**Kick-off: stepper motor with optical encoder**

Builders of small positioning machines want a stepper axis that reports a lost step before it spoils the work. We will supply the motor and its encoder as one unit, 20,000 a year. It is a middle-priced product: cost matters, but not ahead of reliable counting.

**Performance**
- 1.8 degrees a step, 0.45 N m holding and 0.3 N m running, up to 600 rpm.
- The host gives 1 A a phase from a 24 V unipolar chopper, with 26 W budgeted per motor.
- The encoder must show a slip of half a step and give one index a turn. It runs on 5 V and may draw 50 mA.
- The axis may go free when power is off.

**Interfaces**
- NEMA 23 face: pilot 38.1 mm across and 1.6 mm high, four 5.1 mm holes on a 47.14 mm square.
- Round shaft without a flat, 6.35 mm across, 20.6 mm out from the face.
- The host's harness takes double-row plugs of 2 mm pitch: eight-way for power, six-way for signals.

**Loads and surroundings**
- A belt pulls 50 N across the shaft, 5 mm from its tip. A coupling or screw may push or pull 50 N along it.
- Indoor machine, air from -10 to 40 °C, IP40. The motor may hold at full current for hours on a metal frame of 3 K/W. Its case may reach 90 °C.

**Size and mass**
- At most 90 mm behind the mounting face, within a 65 mm square centred on the shaft, leads excepted.
- At most 750 g.

We have a general motor works with machining, presswork, winding and assembly. Regular suppliers cover castings, plastics, rubber, sheet metal, electronics, finishing and catalogue parts.

**Design reasoning**

**What the shaft and the encoder ask for**

At 200 steps a turn, 600 rpm is 2,000 steps a second. Half a step is 0.9 degrees, so I need at least 400 counts a turn. A disc of 100 lines read in quadrature only just gives that. I take 200 lines and 800 counts: four counts to a step, which leaves room for jitter.

The belt's 50 N acts 15.6 mm in front of the mounting face. Everything behind the face has 90 mm, encoder included.

**Choosing the motor**

A permanent-magnet can motor is cheaper, but its few coarse poles don't give 1.8 degrees directly. A hybrid does: a rotor with 50 teeth, in two halves half a tooth apart with a magnet between them, inside eight wound poles. I choose that.

The rotor is 29.8 mm across in a 30 mm bore, so the gap is 0.1 mm a side. Torque depends on that gap, and so does most of the mechanical work. Each half is 10 mm long with a 3 mm neodymium ring between them, which makes a 23 mm stack.

The unipolar drive energises half of each phase at a time, so each pole carries 2 x 55 turns of 0.265 mm wire. A half phase is four coils of 55 turns at 74 mm a turn, or 16.3 m, and comes to about 5.1 ohms. Two phases at 1 A then take 10 W cold and about 14 W hot. I estimate 0.46 N m holding and 0.27 N m at 600 rpm on 24 V. Fewer turns would help at speed but cost holding torque, where I have almost nothing to give away. As drawn, the winding falls short at speed. Before release the coils must get fewer turns of thicker wire, and the stack more length to hold 0.45 N m hot as well, within the 11.7 mm and 110 g still free. Turns, wire and length have still to be worked out together with the magnet, because longer rotor halves spread its flux thinner and the torque doesn't simply grow with the stack. The longer shaft must also be thicker inside the rotor, so that it bends no further, and the rotor's play in its air gap must be reckoned again.

**Keeping 0.1 mm open**

One option is to leave the stack bare and clamp it between the brackets, which saves a housing. But 46 sheets that are each 0.02 mm off the same way change the spacing of the bearing seats by 0.92 mm. The preload spring is compressed by only 0.9 mm, so it would go slack or flat.

I put a turned steel shell round the stack instead. The shell alone sets the distance between the brackets. Its 53.6 mm bore centres both the stack and the front bracket. A 0.4 mm step stops the stack, and the rear bracket fits the 52.8 mm bore behind it. The stack slides in with 0.02 mm of play and is bonded, because a press fit would squeeze its ground bore.

At the limits of all fits, with belt and magnet pulling, I estimate the rotor 0.092 mm off centre. That is the tightest thing in the motor. Bores, spigots, ground stacks and the shaft's seats therefore carry tight tolerances.

**Bearings and shaft**

The bearings are R4A, 39.1 mm apart between centres. The belt acts 21.0 mm ahead of the front one, so that carries 50 x (39.1 + 21.0) / 39.1 = 77 N and the rear one 27 N. Both loads are small beside this size's static rating of about 880 N. The shaft's weakest loaded section is the 6.06 mm undercut under the rear edge of the front bearing. There 980 N mm gives 45 MPa. Even if the groove's corners triple that to 135 MPa, it stays below the 240 MPa or so that stainless 303 endures in rotating bending.

One bearing must take thrust, and I choose the rear one. If the front one did, the lengths of both brackets and the shell would all enter the gap of the encoder. A plate with three screws clamps the rear outer ring against its seat, so it holds both ways. The front bearing slides under a wave washer of about 25 N. I order the wide clearance class, because press fit and heat use some of it up.

**An encoder without bearings or adjustment**

An encoder with its own bearings needs a coupling. Even 15 mm for that takes the 78.3 mm I arrive at to 93 mm. So the disc sits on the motor shaft and uses the motor's rear bearing.

A lamp in the base shines through the disc, then through a fixed mask, onto five photocells. Disc and mask are bought photo-etched in 0.1 mm stainless. At the 14.5 mm sensing radius a slit is 0.23 mm wide.

The gap between disc and mask is 0.3 mm, and nobody should have to shim it. The hub stops on the rear bearing's inner ring. The mask lies on a milled ledge of the base, over two dowels that also place the board. By my estimate fits take 0.1 mm, warp and run-out 0.08 and axial movement 0.09, which leaves 0.03 mm. A wider gap would blur the shadow more.

The cup stands on two posts of its own. Taking it off disturbs neither board nor mask.

**How the pieces are made**

At 20,000 a year, dies and moulds pay. The brackets are die-cast in A380, then turned where they register. The encoder base is die-cast in zinc, which fills its slender posts; rim, ledge, post tops and dowel holes are then cut in one set-up. Stator and rotor sheets are stamped from 0.5 mm electrical steel with half-sheared pegs that lock them. Bore and outside are ground on each finished stack, because a stamped edge can't hold this gap. The slot insulators are moulded in PA6-GF30, with one mould serving both ends. Shell, shaft and hub are turned, the retainer is stamped, and the cup is drawn from 0.8 mm steel. Bearings, magnet, spring, pins, screws, lamp, photocells and connectors are bought.

**Leads**

Six 1.4 mm motor leads are soldered to pins in the rear insulator and laced to an arch on it, so a tug never reaches the joints. They leave through a rubber grommet in the rear bracket. Six thinner encoder leads run down outside a cast wall that guards the disc, are tied to a lug, and leave through a notch in the cup's rim. Both bundles run in PVC sleeves to the two plugs for the host. They bow out to about 40 mm from the axis on that side, so the machine must leave room there.

**Putting it together**

1. Wind the stack, connect its leads and bond it into the shell.
2. Clamp the rear bearing into its bracket and press the rotor in while a sleeve backs the inner ring.
3. Lower the stator over the rotor. The retainer is 32 mm across and the insulator leaves 33 mm.
4. Add the washer and front bracket, and pull everything together with four M3 x 50 screws. Keys on the insulators line up both brackets with the stack.
5. Magnetise the rotor now, so that no magnet pulls while the 0.1 mm gap is being closed.
6. Fit base, hub with disc, mask, board, leads and cup.

For service, two screws open the encoder. I don't intend the motor itself to be opened in the field.

**Check against the brief**

The model below still has the 23 mm stack, its 55-turn coils and the shorter, thinner shaft, and so do these figures.

- Step angle: met, 50 teeth and two phases give 1.8 degrees.
- Holding torque 0.45 N m: met cold by estimate, 0.46 with hardly any margin, but missed hot. At 82 °C the magnet gives about 7% less flux, which leaves about 0.43, so the new stack and winding must reach 0.45 hot.
- Running torque 0.3 N m up to 600 rpm: missed at the top, about 0.27 N m there.
- 26 W: met when holding, at 14 W hot. To be tested at speed, where 0.27 N m x 62.8 rad/s = 17 W leaves 9 W for losses. The 0.3 N m asked makes 19 W and leaves only 7 W. Hot copper takes at least (0.3 / 0.43)² x 14 = 7 W of that, which leaves nothing for the iron, so 26 W would be missed there until stack and winding are changed.
- Slip of half a step, and index: met by layout, with two counts to half a step. The 0.03 mm left in the disc gap must be proved on first units.
- 5 V and 50 mA: about 35 mA estimated, to be tested.
- NEMA 23 face, shaft and host plugs: met. Pilot 38.1 x 1.6 mm, four 5.1 mm holes on 47.14 mm; round shaft 6.34 mm across, within the standard's 0 to -0.013 mm, and 20.6 mm out; double-row 2 mm plugs, eight-way and six-way.
- 50 N across: met for strength. The air gap closes to 0.008 mm at the limits, and looser bearing seats in the hot brackets may take 0.007 of that. The same heat tightens the brackets' spigots in the shell, which gives about 0.015 back. Rubbing is to be tested cold and hot.
- 50 N along: met rearward, where the shaft's collar pushes on the clamped rear bearing with 75 N, preload included, against the 220 N along the shaft that a quarter of its static rating allows. To be tested forward, where the spring takes about 25 N, and a press of 0.005 mm and the hub's set screw must hold the rest; their grip at the loosest fit is still to be worked out. Its effect on the disc gap is counted above.
- Case below 90 °C: 40 + 14 x 3 = 82 °C, met on the stated frame; 90 °C would take 16.7 W, or copper near 180 °C. On a poorer mount the host must lower the holding current.
- Cold start at -10 °C and IP40: to be tested.
- Length: met, 78.3 mm of 90 over the cup's screw heads.
- 65 mm square: met. The motor grommet reaches furthest sideways, 28.9 mm from the axis against 32.5.
- Mass: met by estimate, 640 g of 750.
- Free when unpowered: met, there is no brake.
- Cost: not costed. The grinding and the close bores are where the money goes.

design.py (build123d, millimetres) builds the pieces and their assembly, and ends with product, the parts list, where each made piece names the folder of its shop programs. Its other words: bodies: what moves as one, the first standing still; joins: how the copies of a body hold; joints: a tree, each at 0 in the pose drawn; flexible: thin and springy; cables: drawn only; order: each copy with the way it comes from, and how far; show: about six seconds of the product at work; stands: false if it is held, hung or bolted down; mounted: what a wall, door or bench holds; part_of: the larger machine; in_place: wound, tied or threaded where it sits; yearly: how many are made in a year; spec: the ratings, loads, sizes and flows of such a product; drives: what moves each axis; tools: tool points with their payload; tolerances: datums, sizes and fits that matter, by piece. Part 1 of 2:

FILE: design.py
"""Round size 23 hybrid stepping motor, 1.8 degrees a step, with an incremental optical encoder under a cup."""

import math

from build123d import *

# Stations (names that end in _Z) run along the shaft from the mounting face to the rear. Angles about the shaft: 0 right, 90 down, 180 left.

# NEMA 23 face
FLANGE, FLANGE_T, FLANGE_R, FLANGE_EDGE_R, SEAM = 56.2, 4.5, 4.5, 0.7, 0.15
MOUNT_SQUARE, MOUNT_D, MOUNT_CHAMFER_D = 47.14, 5.1, 5.8
PILOT_D, PILOT_H = 38.1, 1.6
RELIEF_W, RELIEF_DEPTH = 1, 0.2
SHAFT_D, SHAFT_OUT = 6.35, 20.6
SHAFT_END_D = SHAFT_D - 0.01  # within the standard's 0 to -0.013, so that the front bearing slides up to its seat

# Castings
STOCK, LEAD_IN = 0.4, 0.4
DRAFT_OUT, DRAFT_IN, DRAFT_POCKET = 1.8, 3.6, 8
CAST_R, ROOT_R = 1, 0.5
BODY_D = 55.8
FRONT_PARTING_Z, FRONT_FLOOR_Z = 1.3, 2.5
POCKET_IN_D, POCKET_OUT_D, POCKET_DEPTH, POCKET_R = 21.6, 32.4, 1.4, 1
RIB_W, RIBS, RIB_ANGLE = 3, 3, 270
DISH_D, DISH_DEPTH, SHAFT_HOLE_D = 17.8, 0.4, 10.6
BOSS_D, ROOM_D, SPIGOT_H, SPIGOT_PLAY = 24, 50.2, 2.4, 0.01
REAR_FLOOR_Z, REAR_FACE_Z, REAR_HOLE_D = 48.5, 51.2, 12
RING_END_Z = 50
LIP_IN_D, LIP_OUT_D, LIP_Z = 51, 53.8, 53.8

# Tie screws, JIS B 1111 M3 x 50
TIE_CIRCLE, TIE_ANGLE, TIES = 49.6, 45, 4
TIE_D, TIE_PITCH, TIE_HEAD_D, TIE_SUNK = 3, 0.5, 6, 0.6
TIE_L, TIE_HOLE_D, TIE_BOSS_D, TIE_GAP = 50, 3.4, 6.6, (10.6, 5.6)

# Shell and label
SHELL_Z, SHELL_L, SHELL_CHAMFER = 7, 36, 0.2
SHELL_END_Z, MIDDLE_Z = SHELL_Z + SHELL_L, SHELL_Z + SHELL_L / 2
SHELL_BORE, SHELL_REAR_BORE, BORE_CHAMFER = 53.6, 52.8, 0.3  # the step between the bores stops the stack
UNDERCUT_W, UNDERCUT_DEPTH = 1, 0.15  # at the shoulders of shell and shaft
LABEL_W, LABEL_T, LABEL_START, LABEL_ARC = 34, 0.1, 114, 132

# Stator
SHEET_T, STATOR_SHEETS, STATOR_PLAY = 0.5, 46, 0.02  # the stack slides into the shell and is bonded, so that its ground bore stays round
STACK_L = STATOR_SHEETS * SHEET_T
STACK_Z, STACK_END_Z = MIDDLE_Z - STACK_L / 2, MIDDLE_Z + STACK_L / 2
STATOR_D, STATOR_BORE = SHELL_BORE - STATOR_PLAY, 30
POLES, POLE_TEETH, POLE_W, SHOE_R, YOKE_R, SLOT_R = 8, 5, 5, 16.5, 22.2, 0.3
TEETH, TOOTH_W, TOOTH_H = 50, 0.8, 0.8
TOOTH_PITCH = 360 / TEETH
DIMPLES, DIMPLE_D, DIMPLE_H = 4, 1.4, 0.25  # half-sheared pegs, which the blanking punch clinches into the sheet before
STATOR_DIMPLE_R, STATOR_DIMPLE_ANGLE = 24.9, 32
KEY_ANGLE, KEY_W, KEY_PLAY, KEY_H, KEY_FOOT, KEY_R, KEYWAY_R = 90, 1.5, 0.1, 6, 2, 26.2, 25  # each insulator's key clocks its bracket to the stack
LINER_T, LINER_PLAY, LINER_L, LINER_DRAFT, FENCE_W, FENCE_H = 1, 0.05, 11.2, 0.5, 12, 4.2
COIL_T, COIL_W, COIL_R, COIL_SPAN = 3.1, 3.6, 0.4, (FENCE_W, 15.4)  # 2 x 55 turns of 0.265 wire, 5.1 ohms a half phase, as wide as the fence next to it
COIL_MID_R, COIL_INSIDE_L = (SHOE_R + YOKE_R) / 2, STACK_L + 2 * LINER_T + 0.3
COIL_END_Z = MIDDLE_Z + COIL_INSIDE_L / 2 + COIL_T
WALL_IN_R, WALL_OUT_R = YOKE_R - LINER_PLAY - LINER_T, YOKE_R + 0.3
TERMINAL_D, TERMINAL_L, TERMINAL_IN, TERMINAL_PITCH, TERMINAL_R, TERMINAL_BLOCK = 1, 8, 3, 2.4, 22.5, (2.6, 14.6, 3.7)
TERMINAL_GRIP, TERMINAL_BARB = 0.01, (1.08, 0.2, 0.8)  # a swaged barb holds the pin, so that its hole is hardly stretched
TERMINAL_Z = STACK_END_Z + TERMINAL_BLOCK[2] - TERMINAL_IN
ARCH_ANGLE, ARCH_T, ARCH_W, ARCH_H, ARCH_WINDOW = 270, 1.5, 11, 9.2, (3.4, 6.4)  # the motor leads are tied to this arch of the insulator

# Rotor. At the limits of all fits, and under a belt's and the magnet's pull, it runs 0.092 off centre:
# stack in shell 0.023, spigots 0.015, places of the bearing bores 0.019, play in them 0.011, run-out 0.012, bending 0.012.
# At 90 C the aluminium brackets give the bearings 0.007 more play, and their spigots grow tight in the shell.
AIR_GAP, ROTOR_SHEETS, ROTOR_BORE, ROTOR_PRESS = 0.1, 20, 8, 0.02
ROTOR_D = STATOR_BORE - 2 * AIR_GAP
INDEX_HOLE_D, INDEX_HOLE_CIRCLE = 2.5, 19  # for the pins that set the halves half a tooth apart, and true to the shaft's flat
MAGNET_D, MAGNET_BORE, MAGNET_T = 26, 8.2, STACK_L - 2 * ROTOR_SHEETS * SHEET_T
MAGNET_Z = MIDDLE_Z - MAGNET_T / 2

# Bearings R4A: the rear one is clamped and takes thrust both ways, the front one slides under the preload spring
BEARING_D, BEARING_W, BEARING_SPAN, BEARING_EDGE = 19.05, 7.14, 32, 0.3
INNER_RING_D, SHIELD_D, BALL_D, BALL_CIRCLE, BALL_PLAY = 10.2, 16, 3.5, 12.5, 0.02
FRONT_BEARING_Z, REAR_BEARING_Z = MIDDLE_Z - BEARING_SPAN / 2 - BEARING_W, MIDDLE_Z + BEARING_SPAN / 2
WAVE_D, WAVE_BORE, WAVE_T, WAVE_H = 18.6, 14, 0.2, 1  # 1.9 high when free, 25 N as fitted
FRONT_SEAT_Z, REAR_SEAT_Z = FRONT_BEARING_Z - WAVE_H, REAR_BEARING_Z + BEARING_W
RETAINER_D, RETAINER_BORE, RETAINER_T, RETAINER_NIP = 32, 16.4, 1.5, 0.2  # the outer ring stands proud of its boss by the nip
REAR_BOSS_Z = REAR_BEARING_Z + RETAINER_NIP

# Shaft
SHAFT_CHAMFER, CENTRE_D, CENTRE_ANGLE = 0.3, 3.2, 60
GROOVE_FROM_TIP, GROOVE_W, GROOVE_DEPTH = 2.8, 0.5, 0.15
JOURNAL_D, STUB_D, COLLAR_D, CORE_LEAD = 6.355, 6.33, 9.6, (0.15, 0.6)
SHOULDER_Z, REAR_SHOULDER_Z = FRONT_BEARING_Z + BEARING_W, REAR_BEARING_Z
JOURNAL_Z, STUB_Z, SHAFT_END_Z = 1, REAR_SEAT_Z - BEARING_EDGE, 62.2
FLAT_R, FLAT_Z = 2.8, 54.7  # for the set screw of the disc hub

# Encoder; its own angles count from ENCODER_TURN, and its leads leave at its 180
ENCODER_TURN = -20
CUP_D, CUP_Z, CUP_END_Z, CUP_R = 55.6, RING_END_Z + 0.3, 76.2, 2.4  # the bracket's lip guides the rim, and the bottom seats on two posts of its own
CUP_T = 0.8
SCREW_D, SCREW_PITCH, SCREW_L, SCREW_HOLE_D, SCREW_HEAD_D, SCREW_HEAD_H = 2.5, 0.45, 6, 2.9, 5, 2.1  # ISO 7045 M2.5 x 6
FOIL_T, DISC_Z, DISC_D, DISC_BORE, LINES = 0.1, 60.9, 34, 10, 200
DISC_GAP = 0.3  # to the mask, with the rear bearing's rings flush; the preload moves the disc about 0.06 nearer
TRACK, INDEX_R, MASK_ROWS, INDEX_ROW = (13.4, 16.2), 12.2, ((13.7, 14.5), (15.1, 15.9)), (12.5, 13.1)  # radii of the slits; the index is one slit that reaches further in
MASK_PHASES, MASK_SLITS = ((-1.875, 1.625), (-1.625, 1.875)), 3  # A and its opposite, B and its opposite, in lines from the middle
MASK_W, MASK_FRONT_W, MASK_SPAN, MASK_PLAY = 21, 7, (11.6, 16.5, 21.8), 0.02
MASK_Z = DISC_Z + FOIL_T + DISC_GAP
SENSOR_R, SENSOR_ANGLE = 14.5, 270
DOWEL_D, DOWEL_L, DOWEL_PRESS, DOWEL_R, DOWEL_SPREAD, DOWEL_OUT = 3, 16, 0.02, 20.6, 22, (-0.5, 1.5)  # both set mask and board; the second reaches down into the bracket and clocks the base
BOARD_DOWEL_D, BRACKET_DOWEL_D = 3.1, 3.2
DETECTOR_W, DETECTOR_T, DETECTOR_GAP, DETECTOR_ROWS, PIN_PITCH, PIN_D, PIN_HOLE_D = 10, 2.5, 0.2, 7.62, 2.54, 0.5, 0.7  # pins on the DIP-8 grid
BOARD_D, BOARD_T, BOARD_FLAT, BOARD_HOLE_D, BOARD_NOTCH_W, LAMP_NOTCH_R = 52, 1.6, 19, 2.9, 6.8, 22.8
BOARD_Z = MASK_Z + FOIL_T + DETECTOR_GAP + DETECTOR_T
HUB_L = DISC_Z - REAR_SEAT_Z  # its nose stops on the rear bearing's inner ring
HUB_D, HUB_BOSS_L, HUB_NOSE_D, HUB_FLANGE_D, HUB_FLANGE_T, HUB_PILOT_H, HUB_PLAY = 15, 6.2, 9, 22, 1.5, 0.9, 0.04
CLOCK_HOLE_D, CLOCK_HOLE_R = 1.5, 9.2  # a pin through disc and hub sets the index to the set screw while the glue cures
SET_SCREW_D, SET_SCREW_PITCH, SET_SCREW_L, SET_SCREW_DOWN, SET_SCREW_ANGLE = 3, 0.5, 4, 3.8, 45
BASE_T, BASE_PLAY, BASE_STOCK, BASE_ROOT_R, BASE_HOLE_D, BASE_FLAT, LEAD_NOTCH_W = 2.2, 0.06, 0.3, 0.3, 14, 24.3, 4.6
BASE_SCREW_R, BASE_SCREW_ANGLES, BASE_BOSS_D = 12.8, (90, 210, 330), 5.2  # the bearing retainer's screws enter the same holes from the front
POST_R, POST_D, POST_DRAFT, POST_THREAD, POST_DRILL, BOARD_POST_ANGLES, CUP_POST_ANGLES = 22.3, 5, 1, 6, 8, (105, 225, 345), (135, 315)
GUARD_R, GUARD_T, GUARD_ARC, GUARD_H = DISC_D / 2 + 0.8, 1.5, 54, 12.2  # the wall between the disc and the leads
LEDGE_T, DOWEL_BOSS_D = 2.8, 5.2  # the wall that carries the mask
LUG_R, LUG_SIDE, LUG, LUG_STEP_H = 21.8, 2.4, (2.2, 2.5, 3.7), 7.3  # the encoder leads are tied to it, above a step
TOWER_D, TOWER_H, TOWER_BORE, TOWER_ROOM_D, TOWER_SEAT, TAB_SLOT, WIRE_SLOT_W = 9, 7, 5, 6, 3.5, (1.5, 4.4), 4.4  # takes the largest JEDEC TO-18 can, flange and tab
LAMP_D, LAMP_H, LAMP_LENS_H, LAMP_RIM_D, LAMP_RIM_T, LAMP_TAB, LAMP_LEAD_L, LAMP_RISE_R = 4.7, 4.4, 1, 5.6, 0.4, 1, 2, 24.2  # TO-18
LAMP_Z = REAR_FACE_Z + TOWER_SEAT - LAMP_RIM_T
SOCKET_L, SOCKET_H, SOCKET_DEPTH, BOARD_PLUG_L, BOARD_PLUG_H, BOARD_PITCH, PLUG_GRIP = 6, 3.7, 3.6, 5.5, 2.6, 1.5, 0.04  # JST ZH
SOCKET_R, LAMP_SOCKET_R = 14.5, 8  # from the axis to their mouths

# Leads, their grommets, sleeves and plugs
LEAD_ANGLE, GROMMET_LIP, GROMMET_T = 180, 1.2, 1
SQUEEZED = 0.88  # what is left of a grommet's height in its notch, and the share of a lead's diameter that its holes have
MOTOR_WIRE_D, MOTOR_PITCH, MOTOR_NECK = 1.4, 2, (7.6, REAR_FLOOR_Z - SHELL_END_Z)
MOTOR_WALL_R, SIGNAL_WALL_R = 24.6, 26.6  # where the grommets' inner flanges bear
SIGNAL_WIRE_D, SIGNAL_PITCH, SIGNAL_NECK = 1, 1.6, (6.4, 4.6)
LAMP_WIRE_D, LINK_D, TAIL_D = 0.8, 0.6, 0.3
STRAP_W, STRAP_T, STRAP_HEAD = 2.5, 1, (3.4, 5, 4.7)  # cable tie of the encoder leads
LACING_W, LACING_T, LACING_KNOT = 2.2, 0.35, (3, 1.5, 3)  # lacing tape of the motor leads
BUNDLE_Z = STACK_END_Z + (ARCH_H + ARCH_WINDOW[1]) / 2
MOTOR_SLEEVE_D, SIGNAL_SLEEVE_D = 5.7, 5
MOTOR_SLEEVE_PATH = [(-35.4, 51.2, 32), (-34.9, 57, 36), (-33.4, 64, 40.5), (-31.5, 73, 45.5), (-28.6, 81.6, 49), (-23.4, 88.4, 52), (-13, 92.8, 55.5), (0, 94.5, 56.3), (9, 93, 53.7), (18.5, 89.2, 50.2), (26.6, 84.9, 48.2)]
SIGNAL_SLEEVE_PATH = [(-34.6, 58, 21.3), (-36.2, 63, 28), (-36.4, 70, 35.5), (-34.7, 79, 41), (-32.4, 88, 43.5), (-29.2, 95, 44.8)]
PLUG_PITCH, PLUG_T, PLUG_L, PLUG_CAVITY, PLUG_KEY = 2, 5.4, 9.6, (1.5, 4), (0.8, 2.8, 7)  # Hirose DF11, two rows
TAG, TAG_FROM_END = (9.2, 4.6), 0.4
MOTOR_PLUG = Plane(origin=(32.6, 79.3, 46.7), z_dir=(0.6, -0.73, -0.33), x_dir=Vector(-0.6, -0.1, -0.8).cross(Vector(0.6, -0.73, -0.33)))
SIGNAL_PLUG = Plane(origin=(-21.5, 98.5, 45.5), z_dir=(0.9, 0.37, -0.23), x_dir=Vector(0.1, 0.4, 0.9).cross(Vector(0.9, 0.37, -0.23)))

MOTOR = Location((0, 0, FLANGE / 2), (-90, 0, 0))
ENCODER = MOTOR * Rot(0, 0, ENCODER_TURN)
UP = (Align.CENTER, Align.CENTER, Align.MIN)
DOWN = (Align.CENTER, Align.CENTER, Align.MAX)


def lean(height, degrees):
    return height * math.tan(math.radians(degrees))


def polar(radius, degrees):
    return radius * math.cos(math.radians(degrees)), radius * math.sin(math.radians(degrees))


def outline(corners, plane=Plane.XZ):
    """A face through corners (a, b), or (a, b, radius) where one is rounded."""
    with BuildSketch(plane) as face:
        Polygon(*[corner[:2] for corner in corners], align=None)
        for a, b, radius in (corner for corner in corners if len(corner) == 3):
            fillet(face.vertices().sort_by_distance((a, b, 0))[0], radius)
    return face.sketch


def both_sides(half):
    """The corners of a stator slot from those beside the pole at 0, mirrored about the middle of the slot."""
    c, s = polar(1, 360 / POLES)
    other = [(u * c + v * s, u * s - v * c, *radius) for u, v, *radius in reversed(half)]
    return half + other[1:]


TIE_ANGLES = [TIE_ANGLE + 360 / TIES * k for k in range(TIES)]
TIE_SPOTS = [polar(TIE_CIRCLE / 2, angle) for angle in TIE_ANGLES]
BOARD_POST_SPOTS, CUP_POST_SPOTS = ([polar(POST_R, angle) for angle in angles] for angles in (BOARD_POST_ANGLES, CUP_POST_ANGLES))
CUP_HOLE_SPOTS = [(x, -y) for x, y in CUP_POST_SPOTS]
BASE_SCREW_SPOTS = [polar(BASE_SCREW_R, angle) for angle in BASE_SCREW_ANGLES]
REAR_SCREW_SPOTS = [polar(BASE_SCREW_R, angle + ENCODER_TURN) for angle in BASE_SCREW_ANGLES]
SENSOR_SPOT = (0, -SENSOR_R)
DOWEL_SPOTS = [polar(DOWEL_R, SENSOR_ANGLE + side * DOWEL_SPREAD) for side in (-1, 1)]
REAR_DOWEL_SPOT = polar(DOWEL_R, SENSOR_ANGLE + DOWEL_SPREAD + ENCODER_TURN)
TERMINAL_SPOTS = [(TERMINAL_R, TERMINAL_PITCH * (k - 2.5)) for k in range(6)]
STATOR_DIMPLES = [polar(STATOR_DIMPLE_R, STATOR_DIMPLE_ANGLE + 360 / DIMPLES * k) for k in range(DIMPLES)]
ROTOR_DIMPLES = [polar(INDEX_HOLE_CIRCLE / 2, 360 / DIMPLES * (k + 0.5)) for k in range(DIMPLES)]
KEYWAY = [(KEYWAY_R, -(KEY_W + KEY_PLAY) / 2, SLOT_R), (STATOR_D / 2 + 0.5, -(KEY_W + KEY_PLAY) / 2), (STATOR_D / 2 + 0.5, (KEY_W + KEY_PLAY) / 2), (KEYWAY_R, (KEY_W + KEY_PLAY) / 2, SLOT_R)]
DETECTOR_PINS = [(side * DETECTOR_ROWS / 2, side * PIN_PITCH * (k - 1.5)) for side in (-1, 1) for k in range(4)]
LAMP_PINS = [polar(PIN_PITCH / 2, angle) for angle in (135, 315)]
SHOE_ANGLE = TOOTH_PITCH * (POLE_TEETH - 1) / 2 + math.degrees(TOOTH_W / STATOR_BORE)
STATOR_SLOT = both_sides([polar(STATOR_BORE / 2 - 1, SHOE_ANGLE), (SHOE_R, lean(SHOE_R, SHOE_ANGLE), SLOT_R), (SHOE_R, POLE_W / 2, SLOT_R), (YOKE_R, POLE_W / 2, SLOT_R), (YOKE_R, lean(YOKE_R, 180 / POLES))])
STATOR_GROOVE_W, ROTOR_GROOVE_W = (math.pi * d / TEETH - TOOTH_W for d in (STATOR_BORE, ROTOR_D))
STATOR_GROOVES = [360 / POLES * pole + TOOTH_PITCH * (k - (POLE_TEETH - 2) / 2) for pole in range(POLES) for k in range(POLE_TEETH - 1)]


def slit(radii, degrees):
    """One slit of the encoder, half a line wide."""
    half = 90 / LINES
    return [polar(radii[0], degrees - half), polar(radii[1], degrees - half), polar(radii[1], degrees + half), polar(radii[0], degrees + half)]


DISC_SLITS = [slit(TRACK if k else (INDEX_R, TRACK[1]), SENSOR_ANGLE + 360 / LINES * k) for k in range(LINES)]
MASK_OPENINGS = [slit(INDEX_ROW, SENSOR_ANGLE)] + [
    slit(row, SENSOR_ANGLE + 360 / LINES * (phase + k - MASK_SLITS // 2)) for row, phases in zip(MASK_ROWS, MASK_PHASES) for phase in phases for k in range(MASK_SLITS)]


# Brackets

def bracket_room(depth):
    """The hollow between a bracket's rim and its bearing boss, from its floor at z = 0 up."""
    with BuildPart() as room:
        with BuildSketch(Plane.XY.offset(depth)) as mouth:
            Circle(ROOM_D / 2)
            with Locations(*TIE_SPOTS):  # bosses round the tie screws
                Circle(TIE_BOSS_D / 2, mode=Mode.SUBTRACT)
            fillet(mouth.vertices().filter_by(lambda v: abs(v.Y) > 1), 2 * CAST_R)
        extrude(amount=-depth)
        draft(room.faces().filter_by(Plane.XY, reverse=True), Plane.XY.offset(depth), -DRAFT_IN)
        Cone(BOSS_D / 2 + lean(depth, DRAFT_IN), BOSS_D / 2, depth, align=UP, mode=Mode.SUBTRACT)
        fillet(room.edges().group_by(Axis.Z)[0], CAST_R)
    return room.part


def spigot_keyway():
    """The slot in a bracket's spigot for the insulator's key, from the shoulder at z = 0 up."""
    with BuildPart() as slot:
        with BuildSketch():
            with PolarLocations(KEY_R, 1, KEY_ANGLE):
                Rectangle(TIE_BOSS_D, KEY_W + KEY_PLAY)
        extrude(amount=SPIGOT_H + 1, taper=-DRAFT_IN)
    return slot.part


def front_casting():
    """The front bracket as it leaves the die; z = 0 is the mounting face."""
    nose, top, shoulder = -PILOT_H - STOCK, SHELL_Z + SPIGOT_H + STOCK, SHELL_Z + STOCK
    collar, spigot, bore = BODY_D / 2 - lean(shoulder - FLANGE_T, DRAFT_OUT), SHELL_BORE / 2 + STOCK, BEARING_D / 2 - STOCK + 0.1
    room, keyway = bracket_room(top - FRONT_FLOOR_Z), spigot_keyway()
    with BuildPart() as plate:
        with BuildSketch(Plane.XY.offset(FRONT_PARTING_Z)) as flange:
            RectangleRounded(FLANGE, FLANGE, FLANGE_R)
        extrude(amount=FLANGE_T - FRONT_PARTING_Z, taper=DRAFT_OUT + 1)
        fillet(plate.edges().group_by(Axis.Z)[-1], FLANGE_EDGE_R)
    with BuildPart() as casting:
        extrude(flange.sketch, amount=FLANGE_T - FRONT_PARTING_Z + ROOT_R, taper=DRAFT_OUT + 1)
        revolve(outline([(FLANGE, FRONT_PARTING_Z), (BODY_D / 2 + 2 * ROOT_R, FRONT_PARTING_Z), (BODY_D / 2 + 1.5 * ROOT_R, FLANGE_T), (BODY_D / 2, FLANGE_T, ROOT_R),
                         (collar, shoulder), (FLANGE, shoulder)]), Axis.Z, mode=Mode.SUBTRACT)  # blend from flange to collar
        add(plate)
        with BuildSketch(Plane.XY.offset(FRONT_PARTING_Z)):  # the parting leaves a seam round the flange
            RectangleRounded(FLANGE - 2 * SEAM, FLANGE - 2 * SEAM, FLANGE_R - SEAM)
        extrude(amount=-FRONT_PARTING_Z - STOCK, taper=DRAFT_IN)
        revolve(outline([(0, nose), (PILOT_D / 2 + STOCK, nose), (PILOT_D / 2 + STOCK + lean(PILOT_H, DRAFT_IN), -STOCK), (0, -STOCK)]), Axis.Z)  # pilot
        revolve(outline([(0, FLANGE_T), (BODY_D / 2, FLANGE_T), (collar, shoulder), (spigot, shoulder),
                         (spigot - lean(SPIGOT_H, DRAFT_OUT), top), (0, top)]), Axis.Z)  # collar and spigot
        with Locations((0, 0, FRONT_FLOOR_Z)):
            add(room, mode=Mode.SUBTRACT)
        revolve(outline([(0, FRONT_PARTING_Z), (bore - lean(top - FRONT_PARTING_Z, DRAFT_IN), FRONT_PARTING_Z, CAST_R), (bore, top), (0, top)]), Axis.Z, mode=Mode.SUBTRACT)  # cored bearing bore
        with BuildSketch(Plane.XY.offset(SHELL_Z)):  # the spigot is broken where the screws pass
            with PolarLocations(TIE_CIRCLE / 2 + 1, TIES, TIE_ANGLE):
                Rectangle(*TIE_GAP)
        extrude(amount=SPIGOT_H + 1, taper=-DRAFT_POCKET, mode=Mode.SUBTRACT)
        with Locations((0, 0, SHELL_Z)):
            add(keyway, mode=Mode.SUBTRACT)
        with BuildSketch(Plane.XY.offset(nose)) as pockets:  # three pockets between the ribs of the pilot
            Circle(POCKET_OUT_D / 2)
            Circle(POCKET_IN_D / 2, mode=Mode.SUBTRACT)
            with PolarLocations(POCKET_OUT_D / 2, RIBS, RIB_ANGLE):
                Rectangle(POCKET_OUT_D / 2, RIB_W, mode=Mode.SUBTRACT)
            fillet(pockets.vertices().filter_by(lambda v: abs(v.Y) > 1), POCKET_R)
        extrude(amount=POCKET_DEPTH + STOCK, dir=(0, 0, 1), taper=DRAFT_POCKET, mode=Mode.SUBTRACT)
        with Locations((0, 0, nose)):
            Cone(DISH_D / 2 + 0.2, DISH_D / 2 - 0.2, DISH_DEPTH + STOCK, align=UP, mode=Mode.SUBTRACT)
        for spots, d, through in ((GridLocations(MOUNT_SQUARE, MOUNT_SQUARE, 2, 2).locations, MOUNT_D - 1, FLANGE_T), (TIE_SPOTS, TIE_HOLE_D - 0.9, SHELL_Z)):
            with Locations(*spots), Locations((0, 0, FRONT_PARTING_Z)):  # holes cored from both halves
                Cone(d / 2, d / 2 + lean(through - FRONT_PARTING_Z, DRAFT_IN), through - FRONT_PARTING_Z, align=UP, mode=Mode.SUBTRACT)
                Cone(d / 2 + lean(FRONT_PARTING_Z + STOCK, DRAFT_POCKET), d / 2, FRONT_PARTING_Z + STOCK, align=DOWN, mode=Mode.SUBTRACT)
    return casting.part


def make_front_bracket():
    spigot, top, bore = (SHELL_BORE - SPIGOT_PLAY) / 2, SHELL_Z + SPIGOT_H, BEARING_D / 2
    casting = front_casting()
    with BuildPart() as bracket:
        add(casting)
        revolve(outline([(0, -PILOT_H), (PILOT_D / 2 - LEAD_IN, -PILOT_H), (PILOT_D / 2, -PILOT_H + LEAD_IN), (PILOT_D / 2, RELIEF_DEPTH), (PILOT_D / 2 + RELIEF_W, RELIEF_DEPTH),
                         (PILOT_D / 2 + RELIEF_W, 0), (FLANGE, 0), (FLANGE, -2 * PILOT_H), (0, -2 * PILOT_H)]), Axis.Z, mode=Mode.SUBTRACT)  # NEMA 23 pilot and mounting face
        revolve(outline([(FLANGE, SHELL_Z), (spigot, SHELL_Z), (spigot, top - LEAD_IN), (spigot - LEAD_IN, top), (bore + LEAD_IN, top), (bore, top - LEAD_IN), (bore, FRONT_SEAT_Z),
                         (0, FRONT_SEAT_Z), (0, top + 1), (FLANGE, top + 1)]), Axis.Z, mode=Mode.SUBTRACT)  # spigot and R4A bearing bore
        Hole(SHAFT_HOLE_D / 2)
        with Locations(Plane.XY.reverse()):
            with GridLocations(MOUNT_SQUARE, MOUNT_SQUARE, 2, 2):  # NEMA 23 holes
                CounterSinkHole(MOUNT_D / 2, MOUNT_CHAMFER_D / 2, counter_sink_angle=90)
            with Locations(*TIE_SPOTS):
                CounterSinkHole(TIE_HOLE_D / 2, TIE_HEAD_D / 2 + TIE_SUNK, counter_sink_angle=90)
    return bracket.part


def rear_notch(reach):
    """The notch for the lead grommet, from inside the rear bracket out to the radius reach."""
    with BuildPart() as notch:
        with BuildSketch(Plane.XY.offset(MOTOR_NECK[1])):
            with Locations(Rot(0, 0, LEAD_ANGLE)):
                with Locations((MOTOR_WALL_R - 3, 0)):
                    Rectangle(3, MOTOR_NECK[0] + 2 * GROMMET_LIP + 0.6, align=(Align.MIN, Align.CENTER))
                    Rectangle(reach - MOTOR_WALL_R + 3, MOTOR_NECK[0], align=(Align.MIN, Align.CENTER))
        extrude(amount=MOTOR_NECK[1] + SPIGOT_H + 1, dir=(0, 0, -1), taper=-DRAFT_IN)
    return notch.part


def rear_casting():
    """The rear bracket as it leaves the die; z = 0 is the shoulder for the shell, and the parting."""
    nose, floor, face = -SPIGOT_H - STOCK, REAR_FLOOR_Z - SHELL_END_Z, REAR_FACE_Z - SHELL_END_Z
    ring, top, seat = RING_END_Z - SHELL_END_Z + STOCK, LIP_Z - SHELL_END_Z + STOCK, REAR_SEAT_Z - SHELL_END_Z - STOCK
    spigot, lip_out, lip_in, bore = SHELL_REAR_BORE / 2 + STOCK, LIP_OUT_D / 2 + STOCK, LIP_IN_D / 2 - STOCK, BEARING_D / 2 - STOCK + 0.1
    boss = REAR_BOSS_Z - SHELL_END_Z - STOCK
    room, notch, keyway = bracket_room(floor - nose), rear_notch(BODY_D / 2 + 2), spigot_keyway()
    with BuildPart() as casting:
        revolve(outline([(0, nose), (spigot - lean(SPIGOT_H, DRAFT_IN), nose), (spigot, -STOCK), (BODY_D / 2 - lean(STOCK, DRAFT_POCKET), -STOCK), (BODY_D / 2, 0),
                         (BODY_D / 2 - lean(ring, DRAFT_OUT), ring), (lip_out + lean(top - ring, DRAFT_OUT), ring), (lip_out, top), (lip_in, top),
                         (lip_in - lean(top - face, DRAFT_POCKET), face + STOCK, ROOT_R), (0, face + STOCK)]), Axis.Z)
        with Locations((0, 0, floor)):
            add(room, rotation=(180, 0, 0), mode=Mode.SUBTRACT)
        add(notch, mode=Mode.SUBTRACT)
        add(keyway, rotation=(0, 180, 0), mode=Mode.SUBTRACT)
        with Locations((0, 0, boss)):  # the bearing boss is lower than the spigot
            Cylinder(RETAINER_D / 2, SPIGOT_H, align=DOWN, mode=Mode.SUBTRACT)
        with Locations(*[(x, y, floor) for x, y in REAR_SCREW_SPOTS]):  # ears for the screws of the bearing retainer and the encoder base
            Cone(BASE_BOSS_D / 2, BASE_BOSS_D / 2 + lean(floor - boss, DRAFT_IN), floor - boss, align=DOWN)
        revolve(outline([(0, nose), (bore, nose), (bore - lean(seat - nose, DRAFT_IN), seat, CAST_R), (0, seat)]), Axis.Z, mode=Mode.SUBTRACT)  # cored bearing bore
        with BuildSketch():  # spigot and lip are broken where the screws pass
            with PolarLocations(TIE_CIRCLE / 2 + 1, TIES, TIE_ANGLE):
                Rectangle(*TIE_GAP)
        extrude(amount=SPIGOT_H + 1, dir=(0, 0, -1), taper=-DRAFT_POCKET, mode=Mode.SUBTRACT)
        with BuildSketch(Plane.XY.offset(face)):
            with PolarLocations(TIE_CIRCLE / 2 + 1, TIES, TIE_ANGLE):
                Rectangle(*TIE_GAP)
            with PolarLocations(TIE_CIRCLE / 2 + 1, 1, LEAD_ANGLE + ENCODER_TURN):  # seat of the encoder's grommet
                Rectangle(TIE_BOSS_D, SIGNAL_NECK[0] + 2 * GROMMET_LIP + 0.2)
        extrude(amount=top - face + 1, taper=-DRAFT_POCKET, mode=Mode.SUBTRACT)
    return casting.part


def make_rear_bracket():
    spigot, bore, rim = (SHELL_REAR_BORE - SPIGOT_PLAY) / 2, BEARING_D / 2, BODY_D / 2
    boss, seat, ring, face, top = (z - SHELL_END_Z for z in (REAR_BOSS_Z, REAR_SEAT_Z, RING_END_Z, REAR_FACE_Z, LIP_Z))
    casting = rear_casting()
    with BuildPart() as bracket:
        add(casting)
        revolve(outline([(rim + 1, 1 + LEAD_IN), (rim - LEAD_IN, 0), (spigot, 0), (spigot, -SPIGOT_H + LEAD_IN), (spigot - LEAD_IN, -SPIGOT_H), (RETAINER_D / 2, -SPIGOT_H),
                         (RETAINER_D / 2, boss), (bore + LEAD_IN, boss), (bore, boss + LEAD_IN), (bore, seat), (0, seat), (0, -SPIGOT_H - 1), (rim + 1, -SPIGOT_H - 1)]), Axis.Z, mode=Mode.SUBTRACT)  # spigot and R4A bearing bore
        revolve(outline([(rim + 1, ring), (LIP_OUT_D / 2, ring), (LIP_OUT_D / 2, top - LEAD_IN), (LIP_OUT_D / 2 - LEAD_IN, top), (LIP_IN_D / 2 + LEAD_IN, top), (LIP_IN_D / 2, top - LEAD_IN),
                         (LIP_IN_D / 2, face), (0, face), (0, top + 1), (rim + 1, top + 1)]), Axis.Z, mode=Mode.SUBTRACT)  # the lip centres the base inside it and the cup outside
        Hole(REAR_HOLE_D / 2)
        with Locations(*TIE_SPOTS):
            Hole(TIE_D / 2)
        with Locations(*REAR_SCREW_SPOTS):
            Hole(SCREW_D / 2)
        with Locations(REAR_DOWEL_SPOT):
            Hole(BRACKET_DOWEL_D / 2)
    return bracket.part


def make_bearing_retainer():
    with BuildPart() as retainer:
        Cylinder(RETAINER_D / 2, RETAINER_T, align=UP)
        Hole(RETAINER_BORE / 2)
        with Locations(*REAR_SCREW_SPOTS):
            Hole(SCREW_HOLE_D / 2)
    return retainer.part


# Stator

def make_shell():
    out, front, rear, step = BODY_D / 2, SHELL_BORE / 2, SHELL_REAR_BORE / 2, STACK_END_Z - SHELL_Z
    with BuildPart() as shell:
        revolve(outline([(front + BORE_CHAMFER, 0), (out - SHELL_CHAMFER, 0), (out, SHELL_CHAMFER), (out, SHELL_L - SHELL_CHAMFER), (out - SHELL_CHAMFER, SHELL_L),
                         (rear + BORE_CHAMFER, SHELL_L), (rear, SHELL_L - BORE_CHAMFER), (rear, step), (front, step), (front, BORE_CHAMFER)]), Axis.Z)
        with Locations((0, 0, step)):  # relief at the step, which also takes the spare adhesive
            Cylinder(front + UNDERCUT_DEPTH, UNDERCUT_W, align=DOWN, mode=Mode.SUBTRACT)
    return shell.part


def make_label():
    with BuildPart() as label:
        revolve(outline([(BODY_D / 2, 0), (BODY_D / 2 + LABEL_T, 0), (BODY_D / 2 + LABEL_T, LABEL_W), (BODY_D / 2, LABEL_W)]), Axis.Z, LABEL_ARC)
    return label.part


def make_plug_tag():
    with BuildPart() as tag:
        Box(*TAG, LABEL_T, align=UP)
    return tag.part


def make_stator_lamination():
    slot, keyway = outline(STATOR_SLOT, Plane.XY), outline(KEYWAY, Plane.XY)
    with BuildPart() as sheet:
        with BuildSketch():
            Circle(STATOR_D / 2)
            Circle(STATOR_BORE / 2, mode=Mode.SUBTRACT)
            with PolarLocations(0, POLES):
                add(slot, mode=Mode.SUBTRACT)
            with Locations(*[Rot(0, 0, angle) * Pos(STATOR_BORE / 2) for angle in STATOR_GROOVES]):  # five teeth a pole
                SlotOverall(2 * TOOTH_H, STATOR_GROOVE_W, mode=Mode.SUBTRACT)
            with PolarLocations(STATOR_D / 2, TIES, TIE_ANGLE):  # the tie screws pass behind the poles
                SlotCenterToCenter(STATOR_D - TIE_CIRCLE, TIE_HOLE_D, mode=Mode.SUBTRACT)
            add(keyway, rotation=KEY_ANGLE, mode=Mode.SUBTRACT)
        extrude(amount=SHEET_T)
        with Locations(*STATOR_DIMPLES):
            Cylinder(DIMPLE_D / 2, SHEET_T + DIMPLE_H, align=UP)
            Cylinder(DIMPLE_D / 2, DIMPLE_H, align=UP, mode=Mode.SUBTRACT)
    return sheet.part


def arch_window():
    """The opening in the insulator's wall through which the tie of the motor leads passes."""
    with BuildPart() as window:
        with BuildSketch(Plane.XY.offset(ARCH_WINDOW[1])):
            with PolarLocations(WALL_IN_R + ARCH_T / 2, 1, ARCH_ANGLE):
                Rectangle(ARCH_T, ARCH_WINDOW[0])
        extrude(amount=ARCH_WINDOW[1], dir=(0, 0, -1), taper=-DRAFT_IN)
    return window.part


def make_slot_insulator():
    """Lines half of each slot, and carries the end turns, the terminals and the leads; z = 0 lies on the stack."""
    shoe, flank, back = SHOE_R + LINER_PLAY, POLE_W / 2 + LINER_PLAY, YOKE_R - LINER_PLAY
    outer = both_sides([(shoe, FENCE_W / 2), (shoe, flank, SLOT_R), (back, flank, SLOT_R), (back, lean(back, 180 / POLES))])
    inner = both_sides([(shoe + LINER_T, FENCE_W / 2), (shoe + LINER_T, flank + LINER_T, SLOT_R), (back - LINER_T, flank + LINER_T, SLOT_R), (back - LINER_T, lean(back - LINER_T, 180 / POLES))])
    liner, window = outline(outer + inner[::-1], Plane.XY), arch_window()
    with BuildPart() as insulator:
        with BuildSketch():  # outer wall
            RegularPolygon(WALL_OUT_R, POLES, major_radius=False, rotation=180 / POLES)
        extrude(amount=FENCE_H, taper=2 * LINER_DRAFT)
        with BuildSketch():  # terminal block
            with Locations((TERMINAL_R, 0)):
                Rectangle(*TERMINAL_BLOCK[:2])
        extrude(amount=TERMINAL_BLOCK[2], taper=2 * LINER_DRAFT)
        with BuildSketch():  # arch
            with PolarLocations(WALL_IN_R + ARCH_T / 2, 1, ARCH_ANGLE):
                Rectangle(ARCH_T, ARCH_W)
        extrude(amount=ARCH_H, taper=2 * LINER_DRAFT)
        with BuildSketch():  # key
            with PolarLocations(YOKE_R, 1, KEY_ANGLE):
                Rectangle(KEY_R - YOKE_R, KEY_W, align=(Align.MIN, Align.CENTER))
        key = extrude(amount=KEY_H, taper=LINER_DRAFT)
        chamfer(key.edges().group_by(Axis.Z)[-1].filter_by(Axis.Y), LEAD_IN)
        with BuildSketch():  # its foot, in the stack's keyway
            with PolarLocations(KEY_R, 1, KEY_ANGLE):
                Rectangle(KEY_R - KEYWAY_R - SLOT_R, KEY_W, align=(Align.MAX, Align.CENTER))
        extrude(amount=KEY_FOOT, dir=(0, 0, -1), taper=2 * LINER_DRAFT)
        with BuildSketch():
            RegularPolygon(WALL_IN_R, POLES, major_radius=False, rotation=180 / POLES)
        extrude(amount=FENCE_H, taper=-2 * LINER_DRAFT, mode=Mode.SUBTRACT)
        with BuildSketch():  # fences that keep the wire off the rotor
            with PolarLocations(shoe + LINER_T / 2, POLES):
                Rectangle(LINER_T, FENCE_W)
        extrude(amount=FENCE_H, taper=2 * LINER_DRAFT)
        with BuildSketch():  # saddles
            with PolarLocations(COIL_MID_R, POLES):
                Rectangle(back - shoe - LINER_T, 2 * (flank + LINER_T))
        extrude(amount=LINER_T)
        with BuildSketch():
            with PolarLocations(0, POLES):
                add(liner)
        extrude(amount=LINER_L, dir=(0, 0, -1), taper=LINER_DRAFT)
        add(window, mode=Mode.SUBTRACT)
        with Locations(*[(x, y, TERMINAL_BLOCK[2] - TERMINAL_IN) for x, y in TERMINAL_SPOTS]):
            Cylinder((TERMINAL_D - TERMINAL_GRIP) / 2, FENCE_H, align=UP, mode=Mode.SUBTRACT)
    return insulator.part


def make_terminal_pin():
    with BuildPart() as pin:
        Cylinder(TERMINAL_D / 2, TERMINAL_L, align=UP)
        chamfer(pin.edges().filter_by(GeomType.CIRCLE), TERMINAL_D / 4)
        with Locations((0, 0, TERMINAL_IN / 2)):
            Box(*TERMINAL_BARB)
    return pin.part


def make_stator_coil():
    """Wound round the x axis."""
    width = POLE_W + 2 * (LINER_T + LINER_PLAY)
    with BuildPart() as coil:
        for side, span in zip((-1, 1), COIL_SPAN):
            with BuildSketch(Plane.YZ.offset(side * COIL_W / 2)):
                RectangleRounded(span, COIL_INSIDE_L + 2 * COIL_T, COIL_R + COIL_T)
        loft(ruled=True)
        with BuildSketch(Plane.YZ):
            RectangleRounded(width, COIL_INSIDE_L, COIL_R)
        extrude(amount=COIL_W, both=True, mode=Mode.SUBTRACT)
        fillet(coil.faces().filter_by(Plane.YZ).edges(), COIL_R)
    return coil.part


# Rotor

def make_shaft():
    """z = 0 lies in the mounting face."""
    tip, out, journal, core, stub = -SHAFT_OUT, SHAFT_END_D / 2, JOURNAL_D / 2, (ROTOR_BORE + ROTOR_PRESS) / 2, STUB_D / 2
    c, centre = SHAFT_CHAMFER, CENTRE_D / 2 / lean(1, CENTRE_ANGLE / 2)
    with BuildPart() as shaft:
        revolve(outline([(0, tip + centre), (CENTRE_D / 2, tip), (out - c, tip), (out, tip + c), (out, JOURNAL_Z), (journal, JOURNAL_Z),  # NEMA 23 shaft
                         (journal, SHOULDER_Z), (core - CORE_LEAD[0], SHOULDER_Z), (core, SHOULDER_Z + CORE_LEAD[1]), (core, STACK_END_Z), (COLLAR_D / 2, STACK_END_Z), (COLLAR_D / 2, REAR_SHOULDER_Z),
                         (journal, REAR_SHOULDER_Z), (journal, STUB_Z), (stub, STUB_Z), (stub, SHAFT_END_Z - c), (stub - c, SHAFT_END_Z), (CENTRE_D / 2, SHAFT_END_Z), (0, SHAFT_END_Z - centre)]), Axis.Z)
        for radius, z, width in SHAFT_GROOVES:
            revolve(outline([(radius, z), (COLLAR_D, z), (COLLAR_D, z + width), (radius, z + width)]), Axis.Z, mode=Mode.SUBTRACT)
        with Locations((FLAT_R, 0, FLAT_Z)):
            Box(SHAFT_D, SHAFT_D, SHAFT_END_Z - FLAT_Z, align=(Align.MIN, Align.CENTER, Align.MIN), mode=Mode.SUBTRACT)
    return shaft.part


SHAFT_GROOVES = [(SHAFT_D / 2 - GROOVE_DEPTH, -SHAFT_OUT + GROOVE_FROM_TIP, GROOVE_W), (JOURNAL_D / 2 - UNDERCUT_DEPTH, SHOULDER_Z - UNDERCUT_W, UNDERCUT_W),
                 (ROTOR_BORE / 2 - UNDERCUT_DEPTH, STACK_END_Z - UNDERCUT_W, UNDERCUT_W), (JOURNAL_D / 2 - UNDERCUT_DEPTH, REAR_SHOULDER_Z, UNDERCUT_W)]


def make_rotor_lamination():
    with BuildPart() as sheet:
        with BuildSketch():
            Circle(ROTOR_D / 2)
            with PolarLocations(ROTOR_D / 2, TEETH, TOOTH_PITCH / 2):
                SlotOverall(2 * TOOTH_H, ROTOR_GROOVE_W, mode=Mode.SUBTRACT)
        extrude(amount=SHEET_T)
        Hole(ROTOR_BORE / 2)
        with PolarLocations(INDEX_HOLE_CIRCLE / 2, 2):
            Hole(INDEX_HOLE_D / 2)
        with Locations(*ROTOR_DIMPLES):
            Cylinder(DIMPLE_D / 2, SHEET_T + DIMPLE_H, align=UP)
            Cylinder(DIMPLE_D / 2, DIMPLE_H, align=UP, mode=Mode.SUBTRACT)
    return sheet.part


def plain_ring(outside, bore, height, edge):
    with BuildPart() as ring:
        Cylinder(outside / 2, height, align=UP)
        Hole(bore / 2)
        chamfer(ring.edges().filter_by(GeomType.CIRCLE), edge)
    return ring.part


def make_rotor_magnet():
    return plain_ring(MAGNET_D, MAGNET_BORE, MAGNET_T, 0.2)


def make_bearing_inner_ring():
    blank = plain_ring(INNER_RING_D, SHAFT_D, BEARING_W, BEARING_EDGE)
    with BuildPart() as ring:
        add(blank)
        with Locations((0, 0, BEARING_W / 2)):  # raceway
            Torus(BALL_CIRCLE / 2, BALL_D / 2 + BALL_PLAY, mode=Mode.SUBTRACT)
    return ring.part


def make_bearing_outer_ring():
    with BuildPart() as ring:
        Cylinder(BEARING_D / 2, BEARING_W, align=UP)
        chamfer(ring.edges().filter_by(GeomType.CIRCLE), BEARING_EDGE)
        Hole(INNER_RING_D / 2 + 0.05)
        with Locations((0, 0, 0), (0, 0, BEARING_W - BEARING_EDGE)):
            Cylinder(SHIELD_D / 2, BEARING_EDGE, align=UP, mode=Mode.SUBTRACT)
        with Locations((0, 0, BEARING_W / 2)):
            Torus(BALL_CIRCLE / 2, BALL_D / 2)
    return ring.part


def make_wave_washer():
    wave = (WAVE_H - WAVE_T) / 2
    rims = [Edge.make_spline([(*polar(d / 2, a), wave + polar(wave, 3 * a)[0]) for a in range(0, 360, 10)], periodic=True) for d in (WAVE_BORE, WAVE_D)]
    with BuildPart() as washer:
        extrude(Face.make_surface_from_curves(*rims), amount=WAVE_T, dir=(0, 0, 1))
    return washer.part


# Encoder

def curved_wall(thickness, top, middle, arc):
    """A wall of the base round the disc, over arc degrees about the angle middle."""
    with BuildPart() as wall:
        with BuildSketch(Plane.XY.offset(BASE_T)):
            SlotArc(Edge.make_circle(GUARD_R + thickness / 2, start_angle=middle - arc / 2, end_angle=middle + arc / 2), thickness)
        extrude(amount=top - BASE_T, dir=(0, 0, 1), taper=POST_DRAFT)
    return wall.part


def post(spot, d, top):
    """A post of the base as it is cast, with stock on its top."""
    with BuildPart() as boss:
        with Locations((*spot, BASE_T)):
            Cone(d / 2 + lean(top - BASE_T, POST_DRAFT), d / 2, top + BASE_STOCK - BASE_T, align=UP)
    return boss.part


BASE_D, LEDGE_H, BOARD_POST_H, CUP_POST_H = LIP_IN_D - BASE_PLAY, MASK_Z - REAR_FACE_Z, BOARD_Z - REAR_FACE_Z, CUP_END_Z - CUP_T - REAR_FACE_Z


def base_casting():
    """The encoder base as it leaves the die; z = 0 lies on the rear bracket, and the parting on top of the plate."""
    guard, ledge = curved_wall(GUARD_T, GUARD_H, LEAD_ANGLE, GUARD_ARC), curved_wall(LEDGE_T, LEDGE_H + BASE_STOCK, SENSOR_ANGLE, 2 * DOWEL_SPREAD)
    with BuildPart() as base:
        with BuildSketch(Plane.XY.offset(BASE_T)):
            Circle(BASE_D / 2 + BASE_STOCK)
            with Locations((-BASE_FLAT, 0)):  # room for the grommet
                Rectangle(LIP_IN_D, LIP_IN_D, align=(Align.MAX, Align.CENTER), mode=Mode.SUBTRACT)
        extrude(amount=BASE_T, dir=(0, 0, -1), taper=DRAFT_OUT)
        chamfer(base.edges().group_by(Axis.Z)[0], LEAD_IN + BASE_STOCK)
        add([guard, *[post(spot, POST_D, BOARD_POST_H) for spot in BOARD_POST_SPOTS], *[post(spot, POST_D, CUP_POST_H) for spot in CUP_POST_SPOTS]])
        with Locations((*SENSOR_SPOT, BASE_T)):  # tower for the lamp
            Cone(TOWER_D / 2, TOWER_D / 2 - lean(TOWER_H - BASE_T, DRAFT_OUT), TOWER_H - BASE_T, align=UP)
        plate = base.faces().filter_by(Plane.XY).filter_by_position(Axis.Z, BASE_T, BASE_T).sort_by(SortBy.AREA)[-1]
        fillet([edge for root in plate.inner_wires() for edge in root.edges()], BASE_ROOT_R)
        add([ledge, *[post(spot, DOWEL_BOSS_D, LEDGE_H) for spot in DOWEL_SPOTS]])
        with BuildSketch(Plane.XY.offset(BASE_T)):  # step for the tie
            with Locations((-GUARD_R - GUARD_T / 2, LEAD_NOTCH_W / 2)):
                Rectangle(LUG_R + LUG[0] / 2 + STRAP_T - GUARD_R - GUARD_T / 2, LUG[1] + 2 * LUG_SIDE - LEAD_NOTCH_W, align=(Align.MAX, Align.MIN))
        extrude(amount=LUG_STEP_H - BASE_T, taper=POST_DRAFT)
        with BuildSketch(Plane.XY.offset(LUG_STEP_H)):  # lug
            with Locations((-LUG_R, LUG_SIDE)):
                Rectangle(*LUG[:2], align=(Align.CENTER, Align.MIN))
        extrude(amount=LUG[2], taper=POST_DRAFT)
        with Locations(SENSOR_SPOT):
            Cone(TOWER_ROOM_D / 2 + lean(TOWER_SEAT, DRAFT_IN), TOWER_ROOM_D / 2, TOWER_SEAT, align=UP, mode=Mode.SUBTRACT)
            with Locations((0, 0, TOWER_SEAT)):
                Cone(TOWER_BORE / 2 - 0.6, TOWER_BORE / 2 - 0.3, LEDGE_H - TOWER_SEAT, align=UP, mode=Mode.SUBTRACT)
        with BuildSketch(Plane.XY.offset(TOWER_SEAT)):  # keyway for the lamp's tab
            with Locations(SENSOR_SPOT):
                Rectangle(*TAB_SLOT, align=(Align.CENTER, Align.MAX))
        extrude(amount=TOWER_SEAT, dir=(0, 0, -1), taper=-DRAFT_IN, mode=Mode.SUBTRACT)
        with BuildSketch(Plane.XY.offset(BASE_T)):  # ways for the lamp's wires and the leads
            with Locations(SENSOR_SPOT):
                Rectangle(WIRE_SLOT_W, LIP_IN_D / 4, align=(Align.CENTER, Align.MAX))
            with Locations((-GUARD_R - GUARD_T - ROOT_R, 0)):
                Rectangle(LIP_IN_D / 4, LEAD_NOTCH_W, align=(Align.MAX, Align.CENTER))
            Circle(BASE_HOLE_D / 2)
            with Locations(*BASE_SCREW_SPOTS):
                Circle(SCREW_HOLE_D / 2)
        extrude(amount=BASE_T, dir=(0, 0, -1), taper=-DRAFT_IN, mode=Mode.SUBTRACT)
    return base.part

def make_encoder_base():
    """Its rim, the ledge for the mask, the dowel holes and the posts are cut in one set-up."""
    casting, core = base_casting(), (SCREW_D - SCREW_PITCH) / 2
    with BuildPart() as base:
        add(casting)
        Cylinder(BASE_D / 2, CUP_POST_H, align=UP, mode=Mode.INTERSECT)
        with Locations((0, -DOWEL_R, LEDGE_H)):
            Box(MASK_W + 1, 2 * DOWEL_BOSS_D, 1, align=UP, mode=Mode.SUBTRACT)
        with Locations(*[(x, y, BOARD_POST_H) for x, y in BOARD_POST_SPOTS]):
            Cylinder(POST_D / 2 + 1, 1, align=UP, mode=Mode.SUBTRACT)
        with Locations(SENSOR_SPOT):
            Hole(TOWER_BORE / 2)
        with Locations(*DOWEL_SPOTS):
            Hole((DOWEL_D - DOWEL_PRESS) / 2)
        with Locations(*[(x, y, BOARD_POST_H) for x, y in BOARD_POST_SPOTS], *[(x, y, CUP_POST_H) for x, y in CUP_POST_SPOTS]):
            Hole(SCREW_D / 2, POST_THREAD)
            Hole(core, POST_DRILL)
    return base.part


def make_dowel_pin():
    with BuildPart() as pin:
        Cylinder(DOWEL_D / 2, DOWEL_L, align=UP)
        chamfer(pin.edges().filter_by(GeomType.CIRCLE), LEAD_IN)
    return pin.part


def make_disc_hub():
    """z = 0 is the seat of the disc."""
    bore, nose, out, flange, pilot, c = SHAFT_D / 2, HUB_NOSE_D / 2, HUB_D / 2, HUB_FLANGE_D / 2, (DISC_BORE - HUB_PLAY) / 2, SHAFT_CHAMFER
    with BuildPart() as hub:
        revolve(outline([(bore + c, -HUB_L), (nose - c, -HUB_L), (nose, -HUB_L + c), (nose, -HUB_BOSS_L), (out - c, -HUB_BOSS_L), (out, -HUB_BOSS_L + c), (out, -HUB_FLANGE_T),
                         (flange, -HUB_FLANGE_T), (flange, 0), (pilot, 0), (pilot, HUB_PILOT_H - c), (pilot - c, HUB_PILOT_H), (bore, HUB_PILOT_H), (bore, -HUB_L + c)]), Axis.Z)
        with Locations(Plane.YZ.offset(out)), Locations((0, -SET_SCREW_DOWN)):
            Hole(SET_SCREW_D / 2, out)
        with Locations((-CLOCK_HOLE_R, 0)):
            Hole(CLOCK_HOLE_D / 2)
    return hub.part


def make_encoder_disc():
    slits = [outline(corners, Plane.XY) for corners in DISC_SLITS]
    with BuildPart() as disc:
        with BuildSketch():
            Circle(DISC_D / 2)
            Circle(DISC_BORE / 2, mode=Mode.SUBTRACT)
            with PolarLocations(CLOCK_HOLE_R, 1, SET_SCREW_ANGLE + 180):
                Circle(CLOCK_HOLE_D / 2, mode=Mode.SUBTRACT)
            add(slits, mode=Mode.SUBTRACT)
        extrude(amount=FOIL_T)
    return disc.part


def make_encoder_mask():
    """Drawn about the shaft's axis. A hole and a slot set it on the dowels, and the cut corner marks its top."""
    half, (front, knee, back) = MASK_W / 2, MASK_SPAN
    plate = outline([(-half, -back, 0.5), (half - 1.5, -back), (half, 1.5 - back), (half, -knee), (MASK_FRONT_W / 2, -front), (-MASK_FRONT_W / 2, -front), (-half, -knee)], Plane.XY)
    slits = [outline(corners, Plane.XY) for corners in MASK_OPENINGS]
    with BuildPart() as mask:
        with BuildSketch():
            add(plate)
            add(slits, mode=Mode.SUBTRACT)
            with Locations(DOWEL_SPOTS[0]):
                Circle((DOWEL_D + MASK_PLAY) / 2, mode=Mode.SUBTRACT)
            with Locations(DOWEL_SPOTS[1]):
                SlotOverall(DOWEL_D + LEAD_IN, DOWEL_D + MASK_PLAY, mode=Mode.SUBTRACT)
        extrude(amount=FOIL_T, dir=(0, 0, 1))
    return mask.part


def make_infrared_led():
    with BuildPart() as lamp:
        Cylinder(LAMP_RIM_D / 2, LAMP_RIM_T, align=UP)
        Cylinder(LAMP_D / 2, LAMP_H + LAMP_LENS_H, align=UP)
        fillet(lamp.edges().sort_by(Axis.Z)[-1], 2 * LAMP_LENS_H)
        Box(LAMP_TAB, LAMP_RIM_D / 2 + LAMP_TAB, LAMP_RIM_T, align=(Align.CENTER, Align.MAX, Align.MIN))
        with Locations(*LAMP_PINS):
            Cylinder(PIN_D / 2, LAMP_LEAD_L, align=DOWN)
    return lamp.part


def make_detector():
    """z = 0 lies against the board, and the window looks down."""
    with BuildPart() as detector:
        Box(DETECTOR_W, DETECTOR_W, DETECTOR_T, align=DOWN)
        with Locations((0, 0, -DETECTOR_T)):
            Box(DETECTOR_W / 2, DETECTOR_W / 2, 0.2, align=UP, mode=Mode.SUBTRACT)
        with Locations(*DETECTOR_PINS):
            Cylinder(PIN_D / 2, BOARD_T + 1, align=UP)
    return detector.part


def board_outline():
    with BuildSketch() as board:
        Circle(BOARD_D / 2)
        with Locations((-BOARD_FLAT, 0)):
            Rectangle(BOARD_D, BOARD_D, align=(Align.MAX, Align.CENTER), mode=Mode.SUBTRACT)
        with Locations((0, -LAMP_NOTCH_R)):  # the lamp's wires rise here
            RectangleRounded(WIRE_SLOT_W, BOARD_NOTCH_W, 1, align=(Align.CENTER, Align.MAX), mode=Mode.SUBTRACT)
        with Locations(*[Rot(0, 0, angle) * Pos(POST_R + BOARD_NOTCH_W / 2) for angle in CUP_POST_ANGLES]):  # the cup's posts pass clear
            SlotCenterToCenter(BOARD_NOTCH_W, BOARD_NOTCH_W, mode=Mode.SUBTRACT)
    return board.sketch


def make_encoder_board():
    shape = board_outline()
    with BuildPart() as board:
        extrude(shape, amount=BOARD_T)
        with Locations(*BOARD_POST_SPOTS):
            Hole(BOARD_HOLE_D / 2)
        with Locations(*DOWEL_SPOTS):
            Hole(BOARD_DOWEL_D / 2)
        with Locations(*[(x, y - SENSOR_R) for x, y in DETECTOR_PINS]):
            Hole(PIN_HOLE_D / 2)
    return board.part


def zh_plug(ways, play=0, cavities=True):
    """Goes in along +x; x = 0 is the socket's mouth, z = 0 the board."""
    width = BOARD_PITCH * (ways + 1)
    with BuildPart() as plug:
        with Locations((SOCKET_DEPTH - BOARD_PLUG_L / 2, 0, SOCKET_H / 2)):
            Box(BOARD_PLUG_L, width + play, BOARD_PLUG_H + play)
            with Locations((0, 0, BOARD_PLUG_H / 2)), GridLocations(0, width - 2, 1, 2):  # keys
                Box(BOARD_PLUG_L, 0.8 + play, 0.5 + play)
        if cavities:
            with Locations((SOCKET_DEPTH - BOARD_PLUG_L + 1, 0, SOCKET_H / 2)), GridLocations(0, BOARD_PITCH, 1, ways):
                Box(2, SIGNAL_WIRE_D + 0.1, SIGNAL_WIRE_D + 0.3, mode=Mode.SUBTRACT)
    return plug.part


def zh_socket(ways):
    room = zh_plug(ways, play=-PLUG_GRIP, cavities=False)
    with BuildPart() as socket:
        Box(SOCKET_L, BOARD_PITCH * (ways + 2), SOCKET_H, align=(Align.MIN, Align.CENTER, Align.MIN))
        add(room, mode=Mode.SUBTRACT)
        with Locations((SOCKET_L + 0.3, 0, 0)), GridLocations(0, BOARD_PITCH, 1, ways):  # solder tails
            Box(0.8, 0.5, 0.4, align=UP)
    return socket.part


def make_board_plug():
    return zh_plug(6)


def make_board_socket():
    return zh_socket(6)


def make_lamp_plug():
    return zh_plug(2)


def make_lamp_socket():
    return zh_socket(2)


CUP_NOTCH_W, CUP_NOTCH_Z, CUP_NOTCH_R = SIGNAL_NECK[0] + 0.2, CUP_END_Z - REAR_FACE_Z - SIGNAL_NECK[1], 0.4


def make_encoder_cup():
    """Stands on its bottom."""
    out, height = CUP_D / 2, CUP_END_Z - CUP_Z
    with BuildPart() as cup:
        revolve(outline([(0, 0), (out, 0, CUP_R), (out, height), (out - CUP_T, height), (out - CUP_T, CUP_T, CUP_R - CUP_T), (0, CUP_T)]), Axis.Z)
        with Locations(*CUP_HOLE_SPOTS):
            Hole(SCREW_HOLE_D / 2)
        with BuildSketch(Plane.YZ), Locations((0, CUP_NOTCH_Z)):
            RectangleRounded(CUP_NOTCH_W, height, CUP_NOTCH_R, align=(Align.CENTER, Align.MIN))
        extrude(amount=-CUP_D, mode=Mode.SUBTRACT)
    return cup.part


# Screws

def cross_recess(span, depth):
    with BuildPart() as recess:
        Cone(0.2 * span, span / 2, depth, align=DOWN)
        with BuildSketch():
            Rectangle(span, span / 4.5)
            Rectangle(span / 4.5, span)
            RegularPolygon(span / 3.2, 4)
        extrude(amount=-depth, mode=Mode.INTERSECT)
    return recess.part


def make_tie_screw():
    head, shank, recess = TIE_HEAD_D / 2, TIE_D / 2, cross_recess(3.4, 1.7)
    with BuildPart() as screw:
        revolve(outline([(0, 0), (head - 0.1, 0), (head - 0.1, -0.1), (shank, shank - head), (shank, -TIE_L + 0.35), (shank - 0.35, -TIE_L), (0, -TIE_L)]), Axis.Z)
        add(recess, mode=Mode.SUBTRACT)
    return screw.part
